**Kick-off: hand-guided pneumatic load-balancing arm on a movable base**

Machine shops and assembly lines keep asking us for help with castings and housings too heavy to lift by hand. They want one operator to pick up a part, float it and place it, then have the machine moved to another cell. We expect to sell 100 a year. It is a middle-priced product: cost matters, but not ahead of safety or a light touch.

**Work**
- Payload 142 kg including the gripper, its centre up to 200 mm from the tool axis in any direction.
- Tool face at radii from 600 to 2,000 mm and heights from 600 to 1,800 mm, always level, with unlimited turning about the base.
- Parts of mixed weight follow each other; nobody should have to set a weight.
- Lifts the full payload at 0.25 m/s or more. Guiding force at most 50 N loaded; drift force at most 10 N empty.
- 1.5 million lifts.

**Site**
- Indoors, level concrete, 4.0 m clear height.
- Base within 1.4 x 1.4 m; whole machine under 1,250 kg; two people can push it, unloaded, with the arm secured.
- Not bolted down. Levelled for work, it must not tip at 1.5 times the payload.
- Dry air at 0.49 MPa through an Rc 3/8 connection, 500 normal litres a minute at most. No electricity.

**Safety**
- If supply or a hose fails, the load must not drop and the gripper must keep its air.
- If the load is lost, the arm must not fly up.

**Interface**
- Existing grippers: 125 mm round face, four M8 screws on a 110 mm circle.

**Making it**
We are a general machine builder with our own machining, welding, sheet-metal and paint shops. Foundries, forges, moulders, tube benders, gear cutters, platers, heat treaters and pneumatics dealers are all within reach.

---

**What 142 kg at two metres asks for**

The payload weighs 1,393 N. I give the flange radii of 525 to 2,240 mm and heights of 500 to 2,020 mm, more than asked, because grippers differ in depth and offset. With the load's centre 200 mm further out, the column then sees 1,393 x 2.44 = 3.4 kN·m, and at full reach about 0.8 more from the arm (8 x 38 kg x 9.81 x 0.27 m). The same offset puts 1,393 x 0.272 = 379 N·m into whatever keeps the flange level, since the flange hangs 72 mm outside the wrist pin.

A rope balancer on a jib can't hold an offset load level, so the arm must be rigid. I choose a pantograph: rear pivot, lift pivot and wrist stay on one line, so the lifting force doesn't change with reach. The rear pivot rolls level and the lift pivot runs upright.

The ratio is a compromise. At 5:1 the head needs 1,715/4 = 429 mm of level travel and 304 mm of lift. At 10:1 the cylinder must give 180 x 9.81 x 10 = 17.7 kN, which takes a 214 mm bore with nothing in hand. At 8:1 the travels are 245 and 190 mm. Load plus the arm's share, about 38 kg at the tool, needs 14.1 kN. A 200 mm bore gives 15.3 kN at 0.49 MPa.

I could instead drive the rear pivot down and let the lift pivot roll level. Pulling from below would bring the cylinder into the slew unit; pushing from above would stack it on the head. Driving the lift pivot lets it hang in front of the column and push with its full piston face.

**Links that push or pull, and one that bends**

The lower link is the beam. At the ends of its side cheeks, 925 mm from the elbow, a lift bends a 60 x 50 x 8 tube to 1,393 x 925 / 19,100 mm³ = 67 MPa, and the folded arm's pull adds up to 20 kN / 1,390 mm² = 14. A 5 mm wall would give at least 80 and 20, too much beside a weld for 1.5 million lifts. I grind those weld toes and butt-weld the elbow eye through the full wall.

The top link pushes with the arm folded and pulls at long reach. Folded, it carries 1,393 x 1,204 / (172 x sin 29°) = 20 kN, about 22 with the forearm's weight. A 40 x 40 x 4 tube 1,680 mm long has an Euler load of 83 kN. Two 10 x 65 mm straps form the forearm's fork round the elbow: 1.68 kN·m over 13,280 mm³ is 126 MPa at the pin holes.

Bushes would spoil the touch. At 20 kN and a friction of 0.1, one 25 mm pivot resists with 25 N·m, or 21 N at the tool, and the elbow has two. So the loaded pivots run on sealed needle bearings on case-hardened pins. With the load to the side, one elbow bearing takes 279 N·m / 30 mm + 11 kN = 20 kN, against 44 kN at rest. The elbow plates carry less and turn on PTFE-lined bushes.

Two rod parallelograms meet at these plates and keep the flange level. The upper rod sees up to 379 / (0.096 x cos 49°) = 6 kN; its 27 x 5 mm tube buckles at 20 kN. The lower rod has a coarse thread at one end and a fine one at the other, so a turn changes its length by 1 mm and sets the flange level.

A tail on the lower link carries two 65 mm thick steel blocks that slide 25 mm either way. They balance the empty arm to an estimated 4 N.

**Head, column and base**

Two 20 mm side plates, 120 mm apart, hold the slots. The load alone pushes the rear rollers up with 7 x 1,393 = 9.8 kN, so they run on separate C45 rails; their hardening isn't in the model yet. Bronze washers guide the arm sideways with 0.2 mm of play a side.

The head turns on a 70 mm spindle in two opposed 32014 taper roller bearings. The spindle is one piece with its flange, so no weld between the two carries the moment: 4.2 kN·m / 33,300 mm³ = 126 MPa, before the shoulder's notch effect, which must still be worked out. Air passes up its bore to a rotary union, so slewing is endless.

Stiffness sets the column. A 165 x 7 mm pipe, 2,053 mm long, sees only 32 MPa, but the payload tilts it 0.0031 rad, or 7.6 mm at the load.

A light frame filling the allowed 1.4 m, with feet 650 mm out, would still need 213 x 1.79 / 0.65 = 587 kg to resist tipping. So the base is the ballast: a flat plate, 1,200 mm square and 60 mm thick, about 680 kg. It rolls on four 1,000 kg castors with 150 mm wheels and stands on four M24 jacks for work. The push handle has two 12 mm thick feet, each held by one M12 bolt, and comes off for work. Welded to the deck, it would keep the flange above 840 mm within about 40° either side and inside about 820 mm radius.

**Air that weighs the part**

The operator holds a selector to lift or lower. Let go, the load stops; two seconds later a tank stores the resting pressure, and a balance valve keeps it while the load floats. No weight is set. A gripper without a part signals so, and the arm takes a preset pressure.

A blocking valve on the cylinder shuts when the supply falls. It can't restrain air already in the barrel when a load is lost, so a hydraulic damper stands inside the hollow piston rod. It runs free to 80 mm/s, then slows the rod to 5 mm/s in half a second. A 5.2 bar relief valve limits the lift to about 170 kg.

Working air has a 12 mm bore as far as the cylinder. Pilot tubes and the gripper's hose run inside the links and cross the elbow on its pin axis, so folding doesn't stretch them. A non-return valve keeps the gripper's air. With the supply off, two sprung plungers lock slew and reach for moving.

**Made a hundred at a time**

Castings would need a pattern for nearly every link, for 100 machines a year. I use laser-cut plate, sawn tube, welds and turned pins. Welding moves things, so bearing seats are bored afterwards, in one pass per eye, and plates in a pivot's stack are faced to 10 mm. Head base and side plates have their dowel holes reamed together and stay a set. The cylinder uses honed aluminium tube between milled caps with tie rods. Bearings, rollers, castors, damper and valves are bought.

The column goes on the deck, then the slew unit, already piped and leak-tested. The arm is pinned together on a bench and slung against the far side plate; the near plate closes the head, and rollers go in from outside. Cylinder, counterweights and valves follow. One cover opens the valves, and a bleed valve empties the cylinder for service.

**Check against the brief**

- Payload and offset: not shown yet. 14.1 of 15.3 kN leaves 8%, and the arm's 38 kg is an estimate. Only 0.04 MPa is left for friction and flow. The arm must be weighed and the cylinder's friction measured before release.
- Working range: met with the push handle unbolted. Beyond 260 mm radius, nothing else on the base then stands higher than 300 mm. My own lowest, outermost corner is lost: the elbow stops at 154°, so full radius starts at 765 mm height.
- Level flange: to be tested. The links keep it parallel to the base, but the column alone tilts it by about 0.2° under full load. The buyer must say whether that is level enough; if not, the pipe must be stiffer.
- Endless turning, no weight setting: met.
- Lifting speed: 8 x 38 = 304 mm/s is the setting; to be tested at full load, where friction and flow may use up all of that 0.04 MPa. If they do, the cylinder needs a larger bore.
- Guiding force, empty drift, pushing by two people: to be tested.
- 1.5 million lifts: to be tested, at the ground welds first.
- Clear height: met; the elbow reaches about 3.62 m on raised jacks.
- Base: met, 1,208 mm over the jack lobes. The folded elbow still stands 1.5 m in front of the column, so people push from beside the forearm.
- Mass: met, about 1,075 kg.
- Tipping: met on the jacks, at an estimated 285 kg; missed if they are forgotten. On the castors it would tip at 182 kg, and nothing ties the air to the jacks. That rests on a rule for the operator, which isn't enough: with the jacks forgotten, the machine could fall on its operator. Before release, the air must be interlocked with the jacks, so that the arm lifts only when the base stands on them. Still to be worked out: how each jack signals that it bears on the floor, not merely that it is screwed down, and how a valve at the base opens the feed only on all four signals. The model lacks this interlock.
- Air: 1.19 l/s x 60 x 5.5 = 393 normal litres a minute for a powered lift at full load, of the 500 allowed. Not shown for the whole machine: gripper, pilot valves and quick lifting by hand in float must be added up. No electricity: met.
- Supply, hose and lost-load failures: provided for, to be tested.
- Gripper face and air inlet: met, 125 mm with four 9 mm holes for M8 on a 110 mm circle, and Rc 3/8.
- Cost: not costed.

One joint needs watching: the forearm's strap bolts can clamp harder than their inner sleeves could bear alone, so the tube walls must share it. A trial joint, tightened fully, must still show that they do; otherwise the sleeves, 18 mm outside and 12.5 mm inside, must get thicker walls.

design.py (build123d, millimetres) builds the pieces and their assembly, and ends with product, the parts list, where each made piece names the folder of its shop programs. Its other words: bodies: what moves as one, the first standing still; joins: how the copies of a body hold; joints: a tree, each at 0 in the pose drawn; stops: copies that meet at the end of a range; loops: pins that close a linkage; couples: gears, screws, belts and cables; rolls: how it runs on the floor; cables: drawn only; order: each copy with the way it comes from, and how far; show: about six seconds of the product at work; along: threaded on before the wire is fixed; carries: the load of its use; yearly: how many are made in a year; spec: the ratings, loads, sizes and flows of such a product; drives: what moves each axis; tools: tool points with their payload; tolerances: datums, sizes and fits that matter, by piece. Part 1 of 4:

FILE: design.py
"""Hand-guided pneumatic pantograph balancer, 142 kg, on a movable base."""
import math

from build123d import *


def toward(angle):
    return Vector(math.cos(math.radians(angle)), math.sin(math.radians(angle)))


# ---- Pantograph
RATIO = 8
BEAM_STEP = 210  # lift axle to the short links' pin
SHORT_LEN = 172  # short links, and elbow tip to elbow
TOP_LEN, FORE_LEN = RATIO * BEAM_STEP, RATIO * SHORT_LEN
MAIN_LEN, LOWER_LEN = TOP_LEN - BEAM_STEP, FORE_LEN - SHORT_LEN
TRACK_Z, SLOT_X = 2984, -270
LEVEL_DROP = 96  # upper levelling rod, under the main link
LEVEL_OUT = (-140, -50)  # lower levelling rod, from the forearm
TOOL_OUT, TOOL_DROP = 72, 180  # tool flange, from the wrist pin
RADIUS, HEIGHT = (525, 2240), (500, 2020)  # working envelope
ELBOW_OPEN = 154  # a pad stops the elbow here, short of its dead centre: full radius from 765 high, the lowest height out to 1990
POSE_RADIUS, POSE_HEIGHT = 575, 840
# The rating holds with the base levelled on its jacks, and the load's centre up to 200 from the flange's axis: it would then tip at 285 kg.
# The castors are for moving it, folded and empty; on them it would tip at 182 kg, just over the 170 that the relief valve lets it lift
PAYLOAD_KG, AIR_BAR = 142, 4.9
STROKE = (HEIGHT[1] - HEIGHT[0]) / RATIO

# ---- Threads: pitch, and the clearance hole
PITCH = {4: 0.7, 5: 0.8, 6: 1, 8: 1.25, 10: 1.5, 12: 1.75, 16: 2, 20: 2.5, 24: 3}
CLEAR = {4: 4.5, 5: 5.5, 6: 6.6, 8: 9, 10: 11, 12: 13.5, 16: 17.5, 20: 22}
G38, G18 = 16.66, 9.73  # ISO 228 G3/8 and G1/8
DAMPER_M, FINE = 36, 1.5
PITCH.update({G38: 1.337, G18: 0.907})
CORE = {4: 3.3, 5: 4.2, 6: 5, 8: 6.8, 10: 8.5, 12: 10.2, 16: 14, 20: 17.5, 24: 21, G38: 15.25, G18: 8.8}
EDGE = 0.5  # lead-in of bores and shaft ends
BEAD_ROOM = 7  # chamfer that takes a weld
RELIEF = (16.4, 4)  # behind an M20 thread: diameter and width
HOSE_D, AIR_WAY, PILOT_D = 16, 12, 3.2  # the feed hose; its bore, which every fitting keeps; every control tube and its ports

# ---- Base
DECK, DECK_T, CASTOR_H = 1200, 60, 190
DECK_Z = CASTOR_H + DECK_T
DECK_CORNER, LOBE_R, JACK_AT = 60, 32, 572
WHEEL_D, WHEEL_W, TRAIL, CASTOR_LEG_T = 150, 50, 42, 8  # 1000 kg castors; rated load over a corner would put 730 on one
CASTOR_PLATE, CASTOR_PLATE_T, CASTOR_HOLES, CASTOR_TAP = 130, 8, 102, 22
RIGID_AT = [(485, -490), (485, 490)]
SWIVEL_AT = [(-465, -450), (-465, 450)]
CASTOR_BOLTS = [(x + i * CASTOR_HOLES / 2, y + j * CASTOR_HOLES / 2) for x, y in RIGID_AT + SWIVEL_AT for i in (-1, 1) for j in (-1, 1)]
STAND_HOLES, STAND_TAP = [(x, j * y) for x, y in ((-527, 225), (-272, 225), (-527, 132), (-362, 132)) for j in (-1, 1)], 20  # for a tool's stand
JACKS = [(i * JACK_AT, j * JACK_AT) for i in (-1, 1) for j in (-1, 1)]
JACK_M, JACK_AF, JACK_HEX, JACK_THREAD, JACK_RELIEF = 24, 36, 24, 190, 7
JACK_STUB_D, JACK_STUB, JACK_ROOT, JACK_TIP, FOOT_HOLE = 24, 24, 20, 12, 23  # the foot turns on the stub's greased tip
JACK_GROOVE, FOOT_SCREW = (18, 9, 8), 16  # root diameter, distance from the hexagon, width; the set screw that keeps the foot on
FOOT_D, FOOT_H, JACK_LIFT, LOCK_NUT_H = 55, 45, 36, 21.5
FOOT_SCREW_Z = FOOT_H - FOOT_HOLE + JACK_STUB - JACK_GROOVE[1] - JACK_GROOVE[2] / 2
JACK_Z = JACK_LIFT + FOOT_H - FOOT_HOLE + JACK_STUB
JACK_TURNS = 360 * JACK_LIFT / PITCH[JACK_M]  # degrees, until the foot meets the floor
LOCK_NUT_Z = JACK_Z + JACK_HEX + JACK_RELIEF + 3
LOCK_TURNS = 360 * (CASTOR_H - LOCK_NUT_Z - LOCK_NUT_H) / PITCH[JACK_M]  # degrees, until the nut meets the deck
HANDLE_X, HANDLE_W, HANDLE_H, HANDLE_R, HANDLE_D, HANDLE_WALL = -570, 760, 558, 100, 34, 3.2
HANDLE_FOOT, HANDLE_BOLT_IN, HANDLE_TAP = (90, 50, 12), 45, 22  # length, width, thickness; bolt from the leg's axis. The handle comes off for work: over it the tool must stay above 840
HANDLE_BOLTS = [(HANDLE_X, j * (HANDLE_W / 2 - HANDLE_BOLT_IN)) for j in (-1, 1)]
HANDLE_VENT = ((HANDLE_D - HANDLE_W) / 2, 0, 40)  # for the welds

# ---- Column
PIPE_D, PIPE_WALL = 165, 7  # JIS 150A pipe is 165.2 x 7.1
BASE_D, BASE_T, BASE_PCD, BASE_TAP = 450, 20, 390, 28
GUSSET = (132, 370, 15, 12)  # width, height, toe, thickness
COLUMN_RIB = (30, 160, 5, 10)
HOUSING_RIB = (40, 210, 5, 10)
JOINT_Z = 2338  # face between column and slew housing
FLANGE_D, FLANGE_T, FLANGE_BORE, FLANGE_PCD = 240, 15, 136, 206
PIPE_Z = DECK_Z + BASE_T
PIPE_LEN = JOINT_Z - FLANGE_T - PIPE_Z
INLET_Z, INLET_ANGLE, INLET_HOLE = 2245, 155, 24
ELBOW_REACH = 22  # of the hose elbow on the filter
STANDPIPE, STANDPIPE_IN = 400, 13  # its length; its lower end over the inlet
FILTER_Z, FILTER_BACK, FILTER_BODY, FILTER_HOLES, FILTER_BOLT_UP = 1112, -127, 70, 44, 14
BRACKET_W, BRACKET_H, BRACKET_T, BRACKET_R = 80, 70, 5, 5
BRACKET_LEG = -FILTER_BACK - math.sqrt((PIPE_D / 2) ** 2 - (BRACKET_W / 2 - BRACKET_T) ** 2)
BRACKET_DOWN = 10  # holes below the bracket's middle
HOOK_D, HOOK_R, HOOK_HOLE = 8, 12, 8.1  # the hooks are welded into holes
HOSE_HOOK, SPANNER_HOOK = (PIPE_WALL + 30, 82), (PIPE_WALL + 45, 22)  # out from the pipe's bore, and up
HOOKS_AT = [(0, 800), (-40, 760)]  # angle and height

# ---- Slew unit; heights from the joint face. Seats for 32014 bearings and an 85 x 110 x 12 seal
HOUSING_D, HOUSING_BORE, HOUSING_H, HOUSING_PILOT = 140, 100, 240, 40
SLEW_BORE, SLEW_OD, SLEW_W, SLEW_CUP = 70, 110, 25, 19
SLEW_CORNER = 1.5  # corner of the cone's bore, and the radius under the spindle's shoulder
SEAT_LOW, SEAT_HIGH, SEAL_D, SEAL_W = SLEW_W - HOUSING_PILOT, 199, 85, 12  # the nut stands clear of the housing, free for spanner and key
GREASE_RING_T, SLEW_NUT_H, NIPPLE_Z = 0.5, 12, 120
SPINDLE_Z, SPINDLE_THREAD, SPINDLE_RELIEF, SPINDLE_ROOT, SPINDLE_TOP_D, SPINDLE_FILLET = -58, 18, 4, 67, 80, 3
STAY_AT, STAY_W, STAY_T, STAY_TAP, ELBOW_SQUARE = 61.5, 50, 3, 10, 26  # keeps the standpipe from turning with the head
SPINDLE_BORE, UNION_SCREWS, UNION_TAP, UNION_PORT = (24, 22), 26, 14, (34, 0, 48)  # lower and upper half of the standpipe's way
DISC_D, DISC_T, DISC_Z = 170, 25, HOUSING_H + 4
DISC_BOLTS = [(i * 55, j * 40) for i in (-1, 1) for j in (-1, 1)]
UNION_PILOT = (-28, 0, UNION_PORT[2])  # feeds the slew lock

# ---- Parking locks: two plungers that springs push out when the air is off
PLUNGER_M, PLUNGER_D, PLUNGER_H, PLUNGER_PIN, PLUNGER_STROKE = 20, 26, 55, (12, 44), 14
SLEW_LOCK_X, SLEW_LOCK_HOLE, NOTCH = -65, PLUNGER_D + 2, (12.5, 11)  # its pin drops into a notch in the housing's rim, with the arm over the push handle
REACH_LOCK, REACH_LOCK_NOSE = (31, -12), 8  # from the rear axle of the folded arm; its pin stands in the level slot, behind the near roller

# ---- Head
GAP, PLATE_T = 120, 20  # ground plate; where the guide washers slide it stays unpainted and is greased
BLOCK_Z, BLOCK_H, BLOCK_X = JOINT_Z + DISC_Z + DISC_T, 40, (-165, 100)
BLOCK_BOLTS, BLOCK_DOWELS, BLOCK_TAP, DOWEL_IN = (-145, -95, 82), (-120, 28), 20, 15
SPINDLE_LEN = BLOCK_Z + BLOCK_H - JOINT_Z - SPINDLE_Z
PLATE_TOP, PLATE_NECK, PLATE_NOSE, PLATE_R = 3075, 63, (78, 83), 10
CYL_TOP = 2480  # so that the levelling rod clears it with the tool 500 high
TRUNNION_Z = 2535
ROLLER_D, ROLLER_W, SLOT_W, TRACK_W = 47, 25, 47.2, 47.6  # NATR20 track rollers; the upright and the level slot
PAD_T, RAIL, RAIL_W, RAIL_OVER, RAIL_ROOM, RAIL_PITCH, RAIL_TAP = 12, 20, 18, 10, 6, 79, 12
SPACERS, SPACER_D, SPACER_TAP = [(-80, 3055), (-5, 3055)], 25, 20
COVER_X, COVER_Z, COVER_BACK, COVER_FRONT = (-240, 90), (2685, 3010), 91, 230
COVER_T, COVER_R, COVER_TAB = 1.5, 10, 14
COVER_W, COVER_H, COVER_D = COVER_X[1] - COVER_X[0], COVER_Z[1] - COVER_Z[0], COVER_FRONT - COVER_BACK
COVER_WALL = COVER_H - COVER_R - COVER_T - COVER_TAB - 0.5
PANEL_AT, PANEL_H, PANEL_T, PANEL_R, PANEL_LIP = (sum(COVER_X) / 2, 2840), 300, 5, 5, 32
PANEL_W, STANDOFF, STANDOFF_D = COVER_W - 2 * COVER_T, 14, 14
PANEL_SCREWS = [(x, y) for x in (-115, 135) for y in (-125, 85)]
COVER_SCREWS, COVER_SCREW_OUT = (-110, 110), 21
# Valves on the panel: middle, and the screws from there
BALANCE = ((-73, -55), [(-48, 25), (48, 25)])
SPEED_REGULATOR = ((20, -50), [(-20, 36), (20, 36)])
REGULATOR = ((92, -78), [(-14, 30), (14, 30)])
DISTRIBUTOR = ((25, 118), [(-60, 21), (60, 21)])
TANK = ((-126, 25), [(0, -30), (0, 30)])
DOME_VALVE, EMPTY_VALVE, DELAY_VALVE, SENSING_VALVE = ((at, [(-33, 0), (33, 0)]) for at in ((-34, 20), (-34, 50), (-34, 80), (78, 80)))
SHUTTLE = ((78, 50), [(-30, 0), (30, 0)])
TEES = [((58 + 15 * k, 10), [(0, -23)]) for k in range(5)]
ON_PANEL = [BALANCE, SPEED_REGULATOR, REGULATOR, DISTRIBUTOR, TANK, DOME_VALVE, EMPTY_VALVE, DELAY_VALVE, SENSING_VALVE, SHUTTLE, *TEES]
VALVE_SCREWS = [(x + u, y + v) for (x, y), holes in ON_PANEL for u, v in holes]
THREE_PORTS, FOUR_PORTS, FEED_PORTS, HOSE_PORTS, SMALL_VALVE_H = (-15, 0, 15), (-18, -6, 6, 18), (-60, -20, 20, 57, 90), (-113, -5, 110), 24
TEE_PORTS, TEE_H, TANK_PORTS, TANK_H, RELAY_PORTS = (-10, 0, 10), 14, (-10, 10), 42, (14, 36)
DISTRIBUTOR_H, RELIEF_VALVE_X, BALANCE_OUT, SPEED_OUT, SPEED_H = 36, -95, (-12, -35, 30), (0, -28, 30), 80
MEMORY_W, MEMORY_LEN, RELAY_W, RELAY_LEN = 32, 44, 40, 50
RELAY_OUT = SPEED_REGULATOR[0][1] + SPEED_OUT[1] - BALANCE[0][1] - BALANCE_OUT[1] + MEMORY_LEN / 2  # faces the memory valve's second way
VALVE_FOOT = 5

# ---- Lift cylinder
BORE, BARREL_D, ROD_D = 200, 208, 45  # 15.3 kN at 0.49 MPa; 142 kg of load and 38 kg of arm take 14.1 kN, or 0.45 MPa
BARREL_LEAD = (BORE + 2.4, 3)  # lead-in for the seals
CAP, CAP_CORNER = 210, 8
TOP_CAP_T, TOP_SPIGOT, BOTTOM_CAP_T, BOTTOM_SPIGOT, SPIGOT_D = 28, 4, 26, 10, BORE - 0.15
CAP_NOTCH = (26, 44, TOP_CAP_T)  # way for the levelling rod
CAP_GROOVE_D, CAP_GROOVE_W, CAP_GROOVE_Z = BORE - 4.8, 4, 3.5  # O-ring 195 x 3, squeezed 20%
PORT_DEEP, PORT_TAP, PORT_IN, RISER_D = 41, 14, 34, AIR_WAY - 1  # in the near edge of each cap
BLEED_AT, SENSE_AT, BLEED_TAP, BLEED_WAY = (-30, -55), (30, -55), 10, 5
SENSE_OUT = (0, 18, 14)
PISTON_D, PISTON_T, PISTON_RECESS = BORE - 0.6, 30, (70, 12)  # room for the damper's collar and foot
NECK_GROOVE = (DAMPER_M + 4.8, 4)  # O-ring 36 x 3, squeezed 20%
DAMPER_D, DAMPER_LEN, DAMPER_COLLAR, DAMPER_THREAD = 34, 254, 6, (18, 43)  # it stands inside the piston rod; its thread, from the collar's underside
DAMPER_ROD_D, DAMPER_ROD_LEN, DAMPER_FOOT, DAMPER_TAP = 12, 226, 7, 20
SEAL_GROOVE, BAND_GROOVE = (BORE - 14, 5, 6), (BORE - 3.1, 17, 8)  # root diameter, height, width
BUMPER, BUMPER_GAP = (104, 74, 3), 8  # the gap lets air under the whole piston
BUSH_D, BUSH_FLANGE_D, BUSH_FLANGE, BUSH_BORE, WIPER_W = 53, 61, 4, ROD_D + 0.08, 5  # pressing closes the bore by 0.03
BARREL_LEN = STROKE + PISTON_T + 2 * BUMPER[2] + TOP_SPIGOT + BOTTOM_SPIGOT
CYL_LEN = TOP_CAP_T + BARREL_LEN + BOTTOM_CAP_T
HANGER_W, HANGER_H, HANGER_T, HANGER_SIDE, HANGER_TOP, HANGER_TAP = 180, 80, 20, 48, 110, 22
TIES = [(i * 75, j * (GAP / 2 + PLATE_T + HANGER_T / 2)) for i in (-1, 1) for j in (-1, 1)]
TIE_IN, TIE_OUT, TIE_THREAD = 18, 17, 26
TIE_LEN = CYL_LEN + TIE_IN + TIE_OUT
ROD_STUB, ROD_RELIEF, ROD_TAP, ROD_SEAT, ROD_LID = 15, (17.6, 3), 26, 3, 9
ROD_AF, ROD_FLATS = 41, 10  # spanner flats, down from the rod's top
FLOAT_H, FLOAT_M = 34, 20  # the floating joint takes 1.5 of offset and 3 degrees between rod and carriage

# ---- Pivots
PIN_D, END_PIN_D, PIN_PLAY, PIN_HEAD_D, PIN_HEAD, PIN_TAP = 25, 20, 0.02, 32, 4, 18  # under needles and bushes; in rod ends and rollers
PIN_SHORT, PIN_RELIEF = 1, (0.6, 2)  # so that a cap clamps what the pin carries; run-out for the grinding wheel, off the diameter and along
AXLE_RELIEF = (1, 1.5, 2.5)  # an axle's run-out is rounded, like DIN 509 E: radius, end of its floor and of its ramp
CAP_T, CAP_SINK = 5, 17.92  # ISO 10642 M8
# RNA6904UU in the pantograph, 44 kN each at rest: the folded arm puts 12 on one, and at the elbow 20 with the load 200 to the side. RNA4904-2RS in the wrist
NEEDLE_D, NEEDLE_W, WRIST_NEEDLE_W = 37, 30, 17
NEEDLE_SEAT, SLEW_SEAT = NEEDLE_D - 0.02, SLEW_OD - 0.04  # N7, P7
SLEW_RACE = (94, 104)
THRUST_D, THRUST_T, THRUST_IN, FORK_PLAY = 48, 1.5, 2.5, 0.5  # a fork is this much wider on each side than what enters it
EYE_IN = THRUST_T + FORK_PLAY
PLAIN_D, PLAIN_FLANGE, PIN_RECESS = 28, (35, 1.5), 33  # flanged bushes of the elbow plates
SLEEVE_BORE, SPACER_BORE, SPACER_COLLAR_D, GUIDE_D, GUIDE_BORE, GUIDE_PLAY = 31, END_PIN_D + 0.05, 30, 72, END_PIN_D + 0.2, 0.2
END_D, END_W, END_BALL_D, END_BALL_W, END_LEN, END_NUT, THIN_NUT, END_PITCH = 50, 18, 36, 25, 78, 45, 10, FINE  # M20 x 1.5 rod end

# ---- Links; half widths are from the arm's middle plane
TUBE, TUBE_WALL, TUBE_R = 50, 5, 7
TOP_TUBE, TOP_WALL, TOP_R = 40, 4, 6  # hot-finished; it buckles at 70 kN, and the folded arm puts 22 on it
MAIN_H, MAIN_WALL, MAIN_R = 60, 8, 12  # 67 MPa a lift at the cheeks' noses, where the weld toes are ground: over 2 million lifts
EYE_R, MAIN_EYE_R, SPIGOT, SPIGOT_PLAY = 28, 32, 20, 0.4  # an eye's spigot locates it in its tube and backs the weld
CHEEK_T, CHEEK_H, CHEEK_FRONT, CHEEK_BACK, CHEEK_BULGE = 16, 80, 545, 330, 46
CHEEK_NOSE = (50, 7, 5)  # length of the tapers, and their drop at the front and the back
BOSS_D, BOSS_HOLE = 50, 50.4
MAIN_START, MAIN_EYE_LEN = 75, 175
MAIN_HEEL, TOP_HEEL = (36, 56), (30, 50)  # where an eye steps down from its bearings' width, and to what
MAIN_TUBE_LEN = MAIN_LEN - MAIN_START - MAIN_EYE_LEN
MAIN_HOLLOW, TOP_HOLLOW = (26, 130), (26, 110)  # bores in the eyes' heels
BUNDLE_HOLE, BUNDLE_OUT = 14, [(225, -7), (255, 7)]  # where sheath and tool hose leave the main tube's far wall, from the elbow pin
CLIP_AT, CLIP_SIDE, CLIP_UP, CLIP_T, CLIP_TAP = 150, 18, 11, 1.5, 12  # they are clipped on both sides of the elbow pin
LEVER_KINK, LEVER_START, LEVER_END = -1.5, 45, 810  # from the short links' pin
WEIGHT_AT, WEIGHT, WEIGHT_T, WEIGHT_R, WEIGHT_BOLTS, TRIM = 690, 244, 65, 15, 136, 25  # the weights slide by TRIM either way
LEVER_SLOTS = [WEIGHT_AT - LEVER_START + i * WEIGHT_BOLTS / 2 for i in (-1, 1)]
EYE_NUT_H, LOCK_WASHER = 30, 2.5
WEIGHT_BOLT = round(TUBE + 2 * (WEIGHT_T + LOCK_WASHER) + EYE_NUT_H / 2)
ELBOW_PAD_AT = toward(180 - ELBOW_OPEN - LEVER_KINK) * SHORT_LEN  # the rear axle over the lever, at the stop
ELBOW_PAD = (44, round(ELBOW_PAD_AT.Y - EYE_R - TUBE / 2, 1), 20)
LINK_T, LINK_R = 10, 25  # every plate in a pivot's stack is faced to its thickness, and stays unpainted where rings and washers bear
HUB_HALF = TUBE / 2 + CHEEK_T + EYE_IN  # inside of short links and carriage
GUIDE_T = GAP / 2 - GUIDE_PLAY - HUB_HALF - LINK_T
ROLLER_IN = HUB_HALF + LINK_T + GUIDE_T
YOKE_W, YOKE_BOTTOM, YOKE_T, YOKE_BEVEL = 60, 70, 25, 36  # the bevel clears the levelling rod's nut
ELBOW_T, ELBOW_R, MAIN_EYE_W = 10, 26, 2 * (THRUST_IN + NEEDLE_W)
ELBOW_HALF = MAIN_EYE_W / 2 + THRUST_T + FORK_PLAY / 2 + ELBOW_T  # outside of the elbow plates
FORK_HALF = ELBOW_HALF + PLAIN_FLANGE[1] + FORK_PLAY / 2  # inside of straps and rod fork
WRIST_HALF = FORK_HALF - NEEDLE_W + WRIST_NEEDLE_W  # inside of the wrist plates
HUB_W, EYE_W, WRIST_EYE_W = (2 * (half - EYE_IN) for half in (HUB_HALF, FORK_HALF, WRIST_HALF))
PACKER_T, PACKER_W, PACKER_LEN = FORK_HALF - TUBE / 2, 35, 56
TOP_EYE_LEN, SHOULDER_EYE_LEN, WRIST_EYE_LEN = 130, 60, 50
TOP_TUBE_LEN = TOP_LEN - TOP_EYE_LEN - SHOULDER_EYE_LEN
STRAP_T, STRAP_H, STRAP_LEN, STRAP_TAPER, STRAP_BOLTS = LINK_T, 65, 808, 150, (568, 761)
FORE_START, STRAP_HOLE, STRAP_BOLT, WELD_VENT = 500, 12.5, 130, 4
CRUSH_D, CRUSH_HOLE = 18, 18.2  # sleeves that carry the strap bolts' clamp through the tube
FORE_TUBE_LEN = FORE_LEN - FORE_START - WRIST_EYE_LEN
ROD_TUBE_D, ROD_TUBE_WALL, ROD_TUBE_TAP = 27, 5, 45
FORK_LEN, FORK_H, BRIDGE, STUD, FREE_THREAD = 300, 40, 30, 90, 12
LOWER_START, LOWER_FLATS = FORK_LEN + 2 * THIN_NUT + FREE_THREAD, (24, 65, 15)  # across the spanner flats, their start and their width
UPPER_ROD_LEN = MAIN_LEN - 2 * (END_NUT + THIN_NUT)
LOWER_ROD_LEN = LOWER_LEN - LOWER_START - THIN_NUT - END_NUT

# ---- Wrist; from the wrist pin
WRIST_OUTLINE = [(44, -95), (44, 52), (-22, 46), (-174, 6), (-170, -95)]
WRIST_CORNERS = (28, 36, 12, 12, 28)  # their radii
WRIST_FLOOR_Z, FLOOR_X, FLOOR_T, FLOOR_HOLE = -95, (-144, 16), 12, 46
SWIVEL_D, SWIVEL_H, SWIVEL_BORE, SWIVEL_FLANGE = 80, 68, 56, (134, 10)
SWIVEL_BOLTS = [(i * 52, j * 20) for i in (-1, 1) for j in (-1, 1)]
SWIVEL_ID, SWIVEL_OD, SWIVEL_W = 30, 62, 16  # 6206, 11 kN at rest; a load 200 off centre puts 5.4 on each
SWIVEL_COLLAR_D, SWIVEL_THREAD, SWIVEL_WASHER, SWIVEL_WASHER_BORE = 40, 36, 7, 20.5
TOOL_D, TOOL_T, TOOL_PCD, TOOL_HOLE = 125, 9, 110, 9
SWIVEL_COLLAR = TOOL_DROP + WRIST_FLOOR_Z - SWIVEL_H - TOOL_T
BOX_AT, BOX_LEN, BOX_W, BOX_H, BOX_T, LID_T = 1216, 202, 58, 57, 2, 3  # along the forearm
LID_LEN, LID_SKIRT, PILLARS = BOX_LEN + 4 * LID_T, 58, [(-58, 14), (52, -14)]
PILLAR_LEN = BOX_H - BOX_T
BOX_WAYS = [(-52, -8), (-26, 9)]  # sheath and tool hose
STOP_X, PANEL_HOLE, SELECTOR_DOWN, COUPLER_DOWN, COUPLER_Y = 81, 16.2, 28, 42, 14
BOW_X, BOW_SPAN, BOW_H, BOW_R, BOW_D, BOW_TAP = -22, 100, 42, 20, 10, 10
SIDE_SCREWS = [(BOX_AT + i * 75, 12) for i in (-1, 1)]  # they take the clips of a tool's own hoses

# ---- Sleeves between the needle bearings of one eye
SLEEVES = {name: width - 2 * (THRUST_IN + NEEDLE_W) for name, width in (("Beam sleeve", HUB_W), ("Eye sleeve", EYE_W))}
# Spacers from a rod end's ball through the plate beside it; they go in from outside
END_SPACERS = {name: half + LINK_T - END_BALL_W / 2 for name, half in (("Carriage spacer", HUB_HALF), ("Wrist spacer", WRIST_HALF))}
# Half of what lies between each pin's head and cap, or its two caps
AXLE_HALF = ROLLER_IN + ROLLER_W
PINS = {"Axle": AXLE_HALF, "Low axle": AXLE_HALF, "Link pin": HUB_HALF + LINK_T, "Arm pin": FORK_HALF + LINK_T, "Wrist pin": WRIST_HALF + LINK_T, "Level pin": WRIST_HALF + LINK_T,
        "Rod pin": ELBOW_HALF - PIN_HEAD}


def axles(radius, height):
    """Wrist pin, rear axle and lift axle as (x, z): they lie on one line, 7 to 1."""
    wrist = Vector(TOOL_OUT - radius, height + TOOL_DROP)
    rear = Vector((RATIO * SLOT_X - wrist.X) / (RATIO - 1), TRACK_Z)
    return wrist, rear, rear + (wrist - rear) / RATIO


WRIST_PIN, REAR_AXLE, LIFT_AXLE = axles(POSE_RADIUS, POSE_HEIGHT)
SPAN = REAR_AXLE - WRIST_PIN
ARM_ANGLE = math.degrees(math.atan2(SPAN.Y, SPAN.X) - math.acos((TOP_LEN**2 + SPAN.length**2 - FORE_LEN**2) / (2 * TOP_LEN * SPAN.length)))
ELBOW_TIP = REAR_AXLE - toward(ARM_ANGLE) * TOP_LEN
FORE_ANGLE = math.degrees(math.atan2(WRIST_PIN.Y - ELBOW_TIP.Y, WRIST_PIN.X - ELBOW_TIP.X))
ELBOW_PIN = ELBOW_TIP + toward(FORE_ANGLE) * SHORT_LEN
LINK_PIN = LIFT_AXLE + toward(ARM_ANGLE) * BEAM_STEP
LOW_AXLE, ROD_PIN = LIFT_AXLE - Vector(0, LEVEL_DROP), ELBOW_PIN - Vector(0, LEVEL_DROP)
FORK_PIN, LEVEL_PIN = ELBOW_PIN + Vector(LEVEL_OUT), WRIST_PIN + Vector(LEVEL_OUT)
TRACK_X = [axles(r, POSE_HEIGHT)[1].X for r in RADIUS]
LIFT_Z = [axles(POSE_RADIUS, h)[2].Y for h in HEIGHT]
LIFT = [z - LIFT_AXLE.Y for z in LIFT_Z]
REACH = [x - REAR_AXLE.X for x in TRACK_X]
TRACK_MID, TRAVEL = sum(TRACK_X) / 2, TRACK_X[1] - TRACK_X[0]
TRACK_LEN, RAIL_LEN = TRAVEL + ROLLER_D + 2 * PAD_T, TRAVEL + 2 * RAIL_OVER
TRACK_Y = (ROLLER_D - TRACK_W) / 2  # the rollers bear on the rails above them
REACH_LOCK_AT = (TRACK_X[0] + REACH_LOCK[0] - PANEL_AT[0], TRACK_Z + REACH_LOCK[1] - PANEL_AT[1])  # on the valve panel
UPRIGHT_Z = (LIFT_Z[0] - LEVEL_DROP - 2, LIFT_Z[1] + 12)
PISTON_LOW = CYL_TOP - TOP_CAP_T - BARREL_LEN + BOTTOM_SPIGOT + BUMPER[2]
ROD_LEN = LIFT_Z[0] - LEVEL_DROP - YOKE_BOTTOM - FLOAT_H - PISTON_LOW - PISTON_T + ROD_SEAT

UP, DOWN = (Align.CENTER, Align.CENTER, Align.MIN), (Align.CENTER, Align.CENTER, Align.MAX)


# ---------------------------------------------------------------- Features
def hole(d, depth):
    """A hole from each location, down its z."""
    Cylinder(d / 2, depth, align=DOWN, mode=Mode.SUBTRACT)


def pointed(d, depth):
    """A blind hole that ends in the drill's point."""
    hole(d, depth)
    with Locations((0, 0, -depth)):
        Cone(0, d / 2, 0.3 * d, align=DOWN, mode=Mode.SUBTRACT)


def lead_in(d, edge=EDGE):
    Cone(d / 2 - 0.1, d / 2 + edge, edge + 0.1, align=DOWN, mode=Mode.SUBTRACT)


def drill_depth(m, depth, pitch=None):
    return math.ceil(depth + 2 * (pitch or PITCH[m]))


def tapped(m, depth, pitch=None):
    """A blind thread, and its core hole under it; pitch, if it is a fine one."""
    hole(m, depth)
    hole(m - pitch if pitch else CORE[m], drill_depth(m, depth, pitch))


def seat(d, depth):
    hole(d, depth)
    lead_in(d)


def under(x=0, y=0, z=0):
    """A place on a face that looks down."""
    return Location((x, y, z), (180, 0, 0))


def on_face(at, normal):
    return Location(Plane(origin=at, z_dir=normal))


def turned(points):
    """Revolves (diameter, z) points about z."""
    with BuildSketch(Plane.XZ) as section:
        Polygon(*[(d / 2, z) for d, z in points], align=None)
    revolve(section.sketch, Axis.Z)


def ring_section(outside, bore, length, z=0, edge=EDGE):
    """A ring with all four edges broken."""
    top, e = z + length, edge
    return [(bore + 2 * e, z), (outside - 2 * e, z), (outside, z + e), (outside, top - e), (outside - 2 * e, top), (bore + 2 * e, top), (bore, top - e), (bore, z + e)]


def ring(outside, bore, length, z=0, edge=EDGE):
    with BuildPart() as part:
        turned(ring_section(outside, bore, length, z, edge))
    return part.part


def hexagon(af, height, z=0):
    with BuildSketch(Plane.XY.offset(z)) as outline:
        RegularPolygon(af / 2, 6, major_radius=False)
    extrude(outline.sketch, height, dir=(0, 0, 1))


def post(d, height, at=(0, 0, 0), way=(0, 0, 1)):
    with Locations(on_face(at, way)):
        Cylinder(d / 2, height, align=UP)


def channel_section(width, leg, t, r):
    """A bent U, its web's outside on y = 0."""
    with BuildSketch() as section:
        Rectangle(width, leg, align=(Align.CENTER, Align.MIN))
        fillet(section.vertices().group_by(Axis.Y)[0], r + t)
        with BuildSketch(mode=Mode.SUBTRACT) as room:
            with Locations((0, t)):
                Rectangle(width - 2 * t, leg, align=(Align.CENTER, Align.MIN))
            fillet(room.vertices().group_by(Axis.Y)[0], r)
    return section.sketch


def hollow_section(height, width, wall, r, length):
    """Along x, from 0."""
    with BuildSketch(Plane.YZ) as section:
        RectangleRounded(height, width, r)
        RectangleRounded(height - 2 * wall, width - 2 * wall, r - wall, mode=Mode.SUBTRACT)
    extrude(section.sketch, length, dir=(1, 0, 0))


# ---------------------------------------------------------------- Base
def make_deck():
    with BuildPart() as deck:
        with BuildSketch() as outline:
            Rectangle(DECK, DECK)
            chamfer(outline.vertices(), DECK_CORNER)
            with Locations(*JACKS):
                Circle(LOBE_R)
            fillet(outline.vertices(), 4)
        extrude(amount=DECK_T)
        with Locations(*[(x, y, DECK_T) for x, y in JACKS]):
            hole(JACK_M, DECK_T)
        with Locations((0, 0, DECK_T)), PolarLocations(BASE_PCD / 2, 4, 45):
            tapped(20, BASE_TAP)
        with Locations(*[under(x, y) for x, y in CASTOR_BOLTS]):
            tapped(10, CASTOR_TAP)
        with Locations(*[(x, y, DECK_T) for x, y in STAND_HOLES]):
            tapped(10, STAND_TAP)
        with Locations(*[(x, y, DECK_T) for x, y in HANDLE_BOLTS]):
            tapped(12, HANDLE_TAP)
    return deck.part


def bow(span, height, radius, d, wall=0):
    """An upside-down U of tube or rod that stands on z = 0."""
    with BuildLine() as path:
        FilletPolyline((-span / 2, 0, 0), (-span / 2, 0, height), (span / 2, 0, height), (span / 2, 0, 0), radius=radius)
    with BuildSketch() as section:
        with Locations((-span / 2, 0)):
            Circle(d / 2)
            if wall:
                Circle(d / 2 - wall, mode=Mode.SUBTRACT)
    sweep(section.sketch, path.wire())


def make_push_handle():
    with BuildPart() as handle:
        bow(HANDLE_W, HANDLE_H, HANDLE_R, HANDLE_D, HANDLE_WALL)
        with Locations(on_face(HANDLE_VENT, (1, 0, 0))):
            hole(WELD_VENT, HANDLE_WALL + 1)
    return handle.part


def make_handle_foot():
    """Its origin lies under the handle's leg, its bolt toward +x."""
    length, width, t = HANDLE_FOOT
    with BuildPart() as foot:
        with Locations(((length - width) / 2, 0)):
            Box(length, width, t, align=UP)
        with Locations((HANDLE_BOLT_IN, 0, t)):
            hole(CLEAR[12], t)
    return foot.part


def make_jack_screw():
    top, stub, root, (neck, start, width) = JACK_HEX + JACK_THREAD, JACK_STUB_D - 0.1, JACK_ROOT, JACK_GROOVE
    with BuildPart() as screw:
        hexagon(JACK_AF, JACK_HEX)
        turned([(0, -JACK_STUB), (JACK_TIP, -JACK_STUB), (stub, 2 - JACK_STUB), (stub, -start - width), (neck, -start - width), (neck, -start), (stub, -start), (stub, 1),
                (root, 1), (root, JACK_HEX + JACK_RELIEF), (JACK_M, JACK_HEX + JACK_RELIEF), (JACK_M, top - 2), (root, top), (0, top)])
    return screw.part


def make_jack_foot():
    with BuildPart() as foot:
        turned([(0, 0), (FOOT_D - 4, 0), (FOOT_D, 2), (FOOT_D, FOOT_H - 8), (FOOT_D - 16, FOOT_H), (0, FOOT_H)])
        with Locations((0, 0, FOOT_H)):
            seat(JACK_STUB_D, FOOT_HOLE)
        with Locations(on_face((0, FOOT_D / 2, FOOT_SCREW_Z), (0, 1, 0))):
            hole(6, FOOT_D / 2)
    return foot.part


# ---------------------------------------------------------------- Column
def make_foot_plate():
    with BuildPart() as plate:
        with BuildSketch():
            Circle(BASE_D / 2)
            Circle(30, mode=Mode.SUBTRACT)  # vents the pipe
            with PolarLocations(BASE_PCD / 2, 4, 45):
                Circle(CLEAR[20] / 2, mode=Mode.SUBTRACT)
        extrude(amount=BASE_T)
    return plate.part


def pipe_holes():
    """Diameter, place and outward direction of the inlet and of the hooks' holes."""
    holes = [(INLET_HOLE, 0, INLET_Z)] + [(HOOK_HOLE, angle - INLET_ANGLE, z) for angle, z in HOOKS_AT]
    return [(d, toward(angle) * PIPE_D / 2 + Vector(0, 0, z - PIPE_Z), toward(angle)) for d, angle, z in holes]


def make_column_pipe():
    with BuildPart() as pipe:
        with BuildSketch():
            Circle(PIPE_D / 2)
            Circle(PIPE_D / 2 - PIPE_WALL, mode=Mode.SUBTRACT)
        extrude(amount=PIPE_LEN)
        for d, place, outward in pipe_holes():
            with Locations(on_face(place, outward)):
                hole(d, 2 * PIPE_WALL)
    return pipe.part


def rib(width, height, toe, t):
    """A tapered rib, its corner clipped to clear the weld."""
    clip = min(15, width / 4)
    with BuildPart() as part:
        with BuildSketch():
            Polygon((clip, 0), (width, 0), (width, toe), (toe, height), (0, height), (0, clip), align=None)
        extrude(amount=t)
    return part.part


def make_foot_gusset():
    return rib(*GUSSET)


def make_column_rib():
    return rib(*COLUMN_RIB)


def make_housing_rib():
    return rib(*HOUSING_RIB)


def make_slew_flange():
    with BuildPart() as flange:
        Cylinder(FLANGE_D / 2, FLANGE_T, align=UP)
        with Locations((0, 0, FLANGE_T)):
            seat(FLANGE_BORE, FLANGE_T)
        with Locations(under()):
            lead_in(FLANGE_BORE, BEAD_ROOM)  # takes the housing's lower weld, which is dressed flush
        with Locations((0, 0, FLANGE_T)), PolarLocations(FLANGE_PCD / 2, 4, 45):
            hole(CLEAR[16], FLANGE_T)
    return flange.part


def make_filter_bracket():
    with BuildPart() as bracket:
        extrude(Plane.XZ * channel_section(BRACKET_W, BRACKET_LEG, BRACKET_T, BRACKET_R), BRACKET_H / 2, both=True)
        with Locations(*[under(i * FILTER_HOLES / 2, -BRACKET_DOWN) for i in (-1, 1)]):
            hole(5, BRACKET_T)
    return bracket.part


def hook(out, up):
    with BuildPart() as part:
        with BuildLine() as path:
            FilletPolyline((0, 0, 0), (out, 0, 0), (out, 0, up), radius=HOOK_R)
        with BuildSketch(Plane.YZ) as section:
            Circle(HOOK_D / 2)
        sweep(section.sketch, path.wire())
    return part.part


def make_hose_hook():
    return hook(*HOSE_HOOK)


def make_spanner_hook():
    return hook(*SPANNER_HOOK)


# ---------------------------------------------------------------- Slew unit
def lock_notch():
    """Open to the outside of the housing's rim."""
    with BuildSketch() as notch:
        with PolarLocations(15 - SLEW_LOCK_X, 1, 180 - INLET_ANGLE):
            SlotCenterToCenter(30, NOTCH[0])
    return notch.sketch


def make_slew_housing():
    pilot, low = FLANGE_BORE - 0.4, -HOUSING_PILOT
    with BuildPart() as housing:
        turned([(SLEW_OD + 2, low), (pilot - 2, low), (pilot, low + 1), (pilot, FLANGE_T), (HOUSING_D, FLANGE_T), (HOUSING_D, HOUSING_H - 1),
                (HOUSING_D - 2, HOUSING_H), (SLEW_OD + 2, HOUSING_H), (SLEW_SEAT, HOUSING_H - 1), (SLEW_SEAT, SEAT_HIGH), (HOUSING_BORE, SEAT_HIGH),
                (HOUSING_BORE, SEAT_LOW), (SLEW_SEAT, SEAT_LOW), (SLEW_SEAT, low + 1)])
        with Locations(*[under(0, j * STAY_AT, low) for j in (-1, 1)]):
            tapped(5, STAY_TAP)
        with Locations(on_face((HOUSING_D / 2, 0, NIPPLE_Z), (1, 0, 0))):
            hole(6, HOUSING_D / 2)
        extrude(Pos(0, 0, HOUSING_H) * lock_notch(), NOTCH[1], dir=(0, 0, -1), mode=Mode.SUBTRACT)
    return housing.part


def make_spindle():
    """One piece with its flange, so that no weld carries the arm's moment."""
    collar, disc, top = SEAT_HIGH + SLEW_W - SPINDLE_Z, DISC_Z - SPINDLE_Z, SPINDLE_TOP_D - 0.08
    root, run_out, face = SPINDLE_ROOT, SPINDLE_THREAD + SPINDLE_RELIEF, disc + DISC_T
    with BuildPart() as spindle:
        turned([(0, 0), (root, 0), (SLEW_BORE, 1.5), (SLEW_BORE, SPINDLE_THREAD), (root, SPINDLE_THREAD), (root, run_out), (SLEW_BORE, run_out),
                (SLEW_BORE, collar), (SEAL_D - 2, collar), (SEAL_D, collar + 2), (SEAL_D, disc), (DISC_D - 1, disc), (DISC_D, disc + EDGE), (DISC_D, face - EDGE),
                (DISC_D - 1, face), (top, face), (top, SPINDLE_LEN - 1), (top - 2, SPINDLE_LEN), (0, SPINDLE_LEN)])
        for z, radius in ((collar, SLEW_CORNER), (disc, SPINDLE_FILLET)):
            fillet(spindle.edges().filter_by(GeomType.CIRCLE).filter_by_position(Axis.Z, z, z).sort_by(SortBy.RADIUS)[0], radius)
        with Locations(under()):
            pointed(SPINDLE_BORE[0], SPINDLE_LEN / 2)
            hole(SPINDLE_BORE[1], SPINDLE_LEN)
        with Locations(*[(0, j * UNION_SCREWS, SPINDLE_LEN) for j in (-1, 1)]):
            tapped(6, UNION_TAP)
        with Locations(*[(x, y, face) for x, y in DISC_BOLTS]):
            hole(16, DISC_T)
        with Locations((SLEW_LOCK_X, 0, face)):
            hole(PLUNGER_M, DISC_T)
    return spindle.part


def make_pipe_stay():
    """Its notch grips the square of the standpipe's elbow, and opens toward the hose."""
    with BuildPart() as stay:
        with BuildSketch():
            Circle(FLANGE_BORE / 2 - 1)
            Rectangle(STAY_W, FLANGE_BORE, mode=Mode.INTERSECT)
            with Locations((-ELBOW_SQUARE / 2 - 0.5, 0)):
                Rectangle(STAY_W, ELBOW_SQUARE + 1, align=(Align.MIN, Align.CENTER), mode=Mode.SUBTRACT)
            with Locations(*[(0, j * STAY_AT) for j in (-1, 1)]):
                Circle(CLEAR[5] / 2, mode=Mode.SUBTRACT)
        extrude(amount=STAY_T)
    return stay.part


# ---------------------------------------------------------------- Head
def make_head_base():
    with BuildPart() as base:
        with Locations((sum(BLOCK_X) / 2, 0)):
            Box(BLOCK_X[1] - BLOCK_X[0], GAP, BLOCK_H, align=UP)
        with Locations(under()):
            hole(SPINDLE_TOP_D, BLOCK_H)
            lead_in(SPINDLE_TOP_D, 1)
        with Locations(*[(x, y, BLOCK_H) for x, y in DISC_BOLTS]):
            hole(CLEAR[16], BLOCK_H)
        with Locations((SLEW_LOCK_X, 0, BLOCK_H)):
            hole(SLEW_LOCK_HOLE, BLOCK_H)
        for side in (-1, 1):
            with Locations(*[on_face((x, side * GAP / 2, BLOCK_H / 2), (0, side, 0)) for x in BLOCK_BOLTS]):
                tapped(12, BLOCK_TAP)
            with Locations(*[on_face((x, side * GAP / 2, BLOCK_H / 2), (0, side, 0)) for x in BLOCK_DOWELS]):
                pointed(10, DOWEL_IN + 1)
    return base.part


def track_window():
    """The level slot, with the rail's recess over it."""
    with BuildSketch() as window:
        with Locations((TRACK_MID, TRACK_Y)):
            SlotOverall(TRACK_LEN, TRACK_W)
        with Locations((TRACK_MID, 0)):
            RectangleRounded(RAIL_LEN + 2 * RAIL_ROOM, ROLLER_D / 2 + RAIL, RAIL_ROOM, align=(Align.CENTER, Align.MIN))
    return window.sketch


def upright_slot():
    with BuildSketch() as slot:
        with Locations((SLOT_X, sum(UPRIGHT_Z) / 2 - TRACK_Z)):
            SlotCenterToCenter(UPRIGHT_Z[1] - UPRIGHT_Z[0], SLOT_W, rotation=90)
    return slot.sketch


def make_side_plate():
    """Its origin lies on the slew axis, at the height of the rear axle."""
    front, rear, top, low, sole = SLOT_X - PLATE_NECK, BLOCK_X[1], PLATE_TOP - TRACK_Z, BLOCK_Z - TRACK_Z, CYL_TOP - TRACK_Z
    neck = SLOT_X + PLATE_NECK
    with BuildPart() as plate:
        with BuildSketch() as outline:
            Polygon((rear, low), (rear, top), (front + PLATE_NOSE[0], top), (front, top - PLATE_NOSE[1]), (front, sole), (neck, sole),
                    (neck, low + neck - BLOCK_X[0]), (BLOCK_X[0], low), align=None)
            fillet(outline.vertices(), PLATE_R)
            add([track_window(), upright_slot()], mode=Mode.SUBTRACT)
        extrude(amount=PLATE_T)
        for d, places in side_plate_holes():
            with Locations(*[(x, y, PLATE_T) for x, y in places]):
                hole(d, PLATE_T)
        with Locations(*[on_face((TRACK_MID + k * RAIL_PITCH, top, PLATE_T / 2), (0, 1, 0)) for k in (-1, 0, 1)]):
            hole(CLEAR[6], top)
    return plate.part


def side_plate_holes():
    row = BLOCK_Z + BLOCK_H / 2 - TRACK_Z
    return [(CLEAR[12], [(x, row) for x in BLOCK_BOLTS]), (10, [(x, row) for x in BLOCK_DOWELS]), (CLEAR[10], [(x, z - TRACK_Z) for x, z in SPACERS]),
            (16, [(SLOT_X, TRUNNION_Z - TRACK_Z)]), (6, [(PANEL_AT[0] + x, PANEL_AT[1] + y - TRACK_Z) for x, y in PANEL_SCREWS])]


def make_rail():
    with BuildPart() as rail:
        Box(RAIL_LEN, RAIL_W, RAIL, align=UP)
        with Locations(*[(k * RAIL_PITCH, 0, RAIL) for k in (-1, 0, 1)]):
            tapped(6, RAIL_TAP)
    return rail.part


def make_stop_pad():
    """Fills the round end of the slot; its face is x = 0."""
    with BuildPart() as pad:
        with BuildSketch():
            with Locations((PAD_T - TRACK_W / 2, 0)):
                Circle(TRACK_W / 2)
            Rectangle(PAD_T, ROLLER_D - 15, align=(Align.MIN, Align.CENTER), mode=Mode.INTERSECT)
        extrude(amount=PLATE_T)
    return pad.part


def make_head_spacer():
    with BuildPart() as spacer:
        turned([(0, 0), (SPACER_D - 1, 0), (SPACER_D, EDGE), (SPACER_D, GAP - EDGE), (SPACER_D - 1, GAP), (0, GAP)])
        with Locations((0, 0, GAP), under()):
            tapped(10, SPACER_TAP)
    return spacer.part


def make_standoff():
    return ring(STANDOFF_D, CLEAR[6], STANDOFF, edge=0.3)


def make_valve_panel():
    with BuildPart() as panel:
        extrude(Plane.XZ * channel_section(PANEL_W, PANEL_LIP, PANEL_T, PANEL_R), PANEL_H / 2, both=True)
        with Locations(*[under(x, y) for x, y in PANEL_SCREWS]):
            hole(CLEAR[6], PANEL_T)
        with Locations(*[under(x, y) for x, y in VALVE_SCREWS]):
            hole(5, PANEL_T)
        with Locations(under(*REACH_LOCK_AT)):
            hole(PLUNGER_M, PANEL_T)
        with Locations(*[on_face((i * PANEL_W / 2, y, COVER_SCREW_OUT), (i, 0, 0)) for i in (-1, 1) for y in COVER_SCREWS]):
            hole(5, PANEL_T)
    return panel.part


def make_valve_cover():
    """Front on z = 0, walls toward +z, open at y = 0."""
    out = COVER_R + COVER_T
    with BuildPart() as cover:
        extrude(Plane.XZ * channel_section(COVER_W, COVER_D, COVER_T, COVER_R), COVER_WALL, dir=(0, 1, 0))
        Box(COVER_W - 2 * out, COVER_H - out, COVER_T, align=(Align.CENTER, Align.MIN, Align.MIN))
        with BuildSketch(Plane.YZ) as brow:
            with Locations((COVER_H - out, out)):
                Circle(out)
                Circle(COVER_R, mode=Mode.SUBTRACT)
                Rectangle(out, out, align=(Align.MIN, Align.MAX), mode=Mode.INTERSECT)
        extrude(amount=COVER_W / 2 - out, both=True)
        # The roof with its two turned-down ends; the corner reliefs stay open instead of being welded and dressed
        roof = Plane((0, COVER_H, out), x_dir=(-1, 0, 0), z_dir=(0, 0, 1))
        extrude(roof * channel_section(COVER_W, out + COVER_TAB, COVER_T, COVER_R), COVER_D - out, dir=(0, 0, 1))
        with Locations(*[on_face((i * COVER_W / 2, y, z), (i, 0, 0)) for i in (-1, 1) for y, z in cover_holes()]):
            hole(CLEAR[6], COVER_T)
    return cover.part


def cover_holes():
    return [(PANEL_AT[1] + y - COVER_Z[0], COVER_FRONT - GAP / 2 - PLATE_T - STANDOFF - COVER_SCREW_OUT) for y in COVER_SCREWS]


# ---------------------------------------------------------------- Lift cylinder
def make_barrel():
    with BuildPart() as barrel:
        mouth, lead = BARREL_LEAD
        turned([(mouth, 0), (BARREL_D, 0), (BARREL_D, BARREL_LEN), (mouth, BARREL_LEN), (BORE, BARREL_LEN - lead), (BORE, lead)])
    return barrel.part


def cap_outline():
    with BuildSketch() as outline:
        Rectangle(CAP, CAP)
        chamfer(outline.vertices(), CAP_CORNER)
    return outline.sketch


def cap_plate(t, spigot):
    """Outside on z = 0, the barrel's spigot on top."""
    extrude(cap_outline(), t)
    turned([(0, t), (SPIGOT_D, t), (SPIGOT_D, t + spigot - EDGE), (SPIGOT_D - 1, t + spigot), (0, t + spigot)])
    with Locations(*[(x, y, t) for x, y in TIES]):
        hole(CLEAR[12], t)


def cap_port(t, spigot, side):
    """G3/8 in the edge at this side, and its way up into the barrel."""
    with Locations(on_face((0, side * CAP / 2, t / 2), (0, side, 0))):
        tapped(G38, PORT_TAP)
        pointed(AIR_WAY, PORT_DEEP)
    with Locations((0, side * (CAP / 2 - PORT_IN), t + spigot)):
        hole(RISER_D, spigot + t / 2)


def cap_notch():
    with BuildSketch() as notch:
        with Locations((-CAP / 2, 0)):
            RectangleRounded(2 * CAP_NOTCH[0], CAP_NOTCH[1], 9)
    return notch.sketch

def make_top_cap():
    with BuildPart() as cap:
        cap_plate(TOP_CAP_T, TOP_SPIGOT)
        with Locations(under()):
            seat(BUSH_D, TOP_CAP_T + TOP_SPIGOT)
        with Locations((0, 0, TOP_CAP_T + TOP_SPIGOT)):
            hole(BUSH_FLANGE_D + 1, BUSH_FLANGE)
        with Locations((0, 0, TOP_CAP_T + TOP_SPIGOT - BUSH_FLANGE)):
            lead_in(BUSH_D)
        cap_port(TOP_CAP_T, TOP_SPIGOT, 1)
        extrude(cap_notch(), CAP_NOTCH[2], mode=Mode.SUBTRACT)
    return cap.part


def make_bottom_cap():
    with BuildPart() as cap:
        cap_plate(BOTTOM_CAP_T, BOTTOM_SPIGOT)
        with BuildSketch(Plane.XY.offset(BOTTOM_CAP_T + CAP_GROOVE_Z)):
            Circle(BORE / 2)
            Circle(CAP_GROOVE_D / 2, mode=Mode.SUBTRACT)
        extrude(amount=CAP_GROOVE_W, mode=Mode.SUBTRACT)
        cap_port(BOTTOM_CAP_T, BOTTOM_SPIGOT, -1)
        with Locations((0, 0, BOTTOM_CAP_T + BOTTOM_SPIGOT)):
            tapped(12, DAMPER_TAP)
        with Locations(under(*BLEED_AT), under(*SENSE_AT)):
            tapped(G18, BLEED_TAP)
            hole(BLEED_WAY, BOTTOM_CAP_T + BOTTOM_SPIGOT)
    return cap.part


def make_piston():
    grooves = [p for d, z, w in (SEAL_GROOVE, BAND_GROOVE) for p in ((PISTON_D, z), (d, z), (d, z + w), (PISTON_D, z + w))]
    with BuildPart() as piston:
        turned([(0, 0), (PISTON_D - 2, 0), (PISTON_D, 1), *grooves, (PISTON_D, PISTON_T - 1), (PISTON_D - 2, PISTON_T), (0, PISTON_T)])
        with Locations((0, 0, PISTON_T)):
            seat(ROD_D, ROD_SEAT)
            hole(DAMPER_M, PISTON_T)
        with Locations(under()):
            hole(*PISTON_RECESS)
        with Locations(under(z=PISTON_RECESS[1])):
            seat(*NECK_GROOVE)
    return piston.part


def make_piston_rod():
    """Hollow for the damper, on whose thread it clamps the piston."""
    d, (root, relief), top = ROD_D - 0.08, ROD_RELIEF, ROD_LEN + ROD_STUB  # f7 under 0.02 of hard chrome
    with BuildPart() as rod:
        turned([(0, 0), (d - 1, 0), (d, EDGE), (d, ROD_LEN - 1), (d - 2, ROD_LEN), (root, ROD_LEN), (root, ROD_LEN + relief), (FLOAT_M, ROD_LEN + relief), (FLOAT_M, top - 1.2),
                (root, top), (0, top)])
        with Locations(under()):
            hole(DAMPER_M, ROD_TAP)
            hole(DAMPER_M - FINE, ROD_LEN - ROD_LID)
        with Locations(*[(0, j * (ROD_AF + ROD_D) / 2, ROD_LEN) for j in (-1, 1)]):
            Box(ROD_D, ROD_D, ROD_FLATS, align=DOWN, mode=Mode.SUBTRACT)
    return rod.part


def make_rod_bush():
    d, low = BUSH_D + 0.05, BUSH_FLANGE + WIPER_W - TOP_CAP_T - TOP_SPIGOT
    with BuildPart() as bush:
        turned([(ROD_D + 1, low), (d - 1, low), (d, low + 1), (d, 0), (BUSH_FLANGE_D, 0), (BUSH_FLANGE_D, BUSH_FLANGE - EDGE), (BUSH_FLANGE_D - 1, BUSH_FLANGE),
                (ROD_D + 1, BUSH_FLANGE), (BUSH_BORE, BUSH_FLANGE - EDGE), (BUSH_BORE, low + EDGE)])
    return bush.part


def make_bumper():
    with BuildPart() as bumper:
        with BuildSketch():
            Circle(BUMPER[0] / 2)
            Circle(BUMPER[1] / 2, mode=Mode.SUBTRACT)
            Rectangle(BUMPER[0], BUMPER_GAP, align=(Align.MIN, Align.CENTER), mode=Mode.SUBTRACT)
        extrude(amount=BUMPER[2])
    return bumper.part


def make_tie_rod():
    with BuildPart() as rod:
        turned([(0, 0), (9.6, 0), (12, 1.2), (12, TIE_LEN - 1.2), (9.6, TIE_LEN), (0, TIE_LEN)])
    return rod.part


def make_hanger():
    with BuildPart() as hanger:
        with BuildSketch() as outline:
            Polygon((-HANGER_W / 2, 0), (HANGER_W / 2, 0), (HANGER_W / 2, HANGER_SIDE), (HANGER_TOP / 2, HANGER_H), (-HANGER_TOP / 2, HANGER_H), (-HANGER_W / 2, HANGER_SIDE), align=None)
            fillet(outline.vertices().filter_by(lambda v: v.Y > 0), PLATE_R)
        extrude(amount=HANGER_T)
        with Locations((0, TRUNNION_Z - CYL_TOP, HANGER_T)):
            hole(CLEAR[16], HANGER_T)
        with Locations(*[on_face((x, 0, HANGER_T / 2), (0, -1, 0)) for x, _ in TIES[::2]]):
            tapped(12, HANGER_TAP)
    return hanger.part


def pin_holes(places, t):
    with Locations(*[(x, y, t) for x, y in places]):
        seat(PIN_D, t)
    with Locations(*[under(x, y) for x, y in places]):
        lead_in(PIN_D)


def make_carriage_cheek():
    low = LEVEL_DROP + YOKE_BOTTOM
    with BuildPart() as cheek:
        with BuildSketch():
            Circle(YOKE_W / 2)
            Rectangle(YOKE_W, low + 5, align=(Align.CENTER, Align.MAX))
        extrude(amount=LINK_T)
        pin_holes([(0, 0), (0, -LEVEL_DROP)], LINK_T)
    return cheek.part


def make_carriage_block():
    with BuildPart() as block:
        with BuildSketch(Plane.XZ):
            Polygon((-YOKE_W / 2, 0), (YOKE_W / 2, 0), (YOKE_W / 2, YOKE_T), (YOKE_T * math.tan(math.radians(YOKE_BEVEL)) - YOKE_W / 2, YOKE_T), align=None)
        extrude(amount=HUB_HALF, both=True)
        with Locations(under()):
            hole(FLOAT_M, YOKE_T)
    return block.part
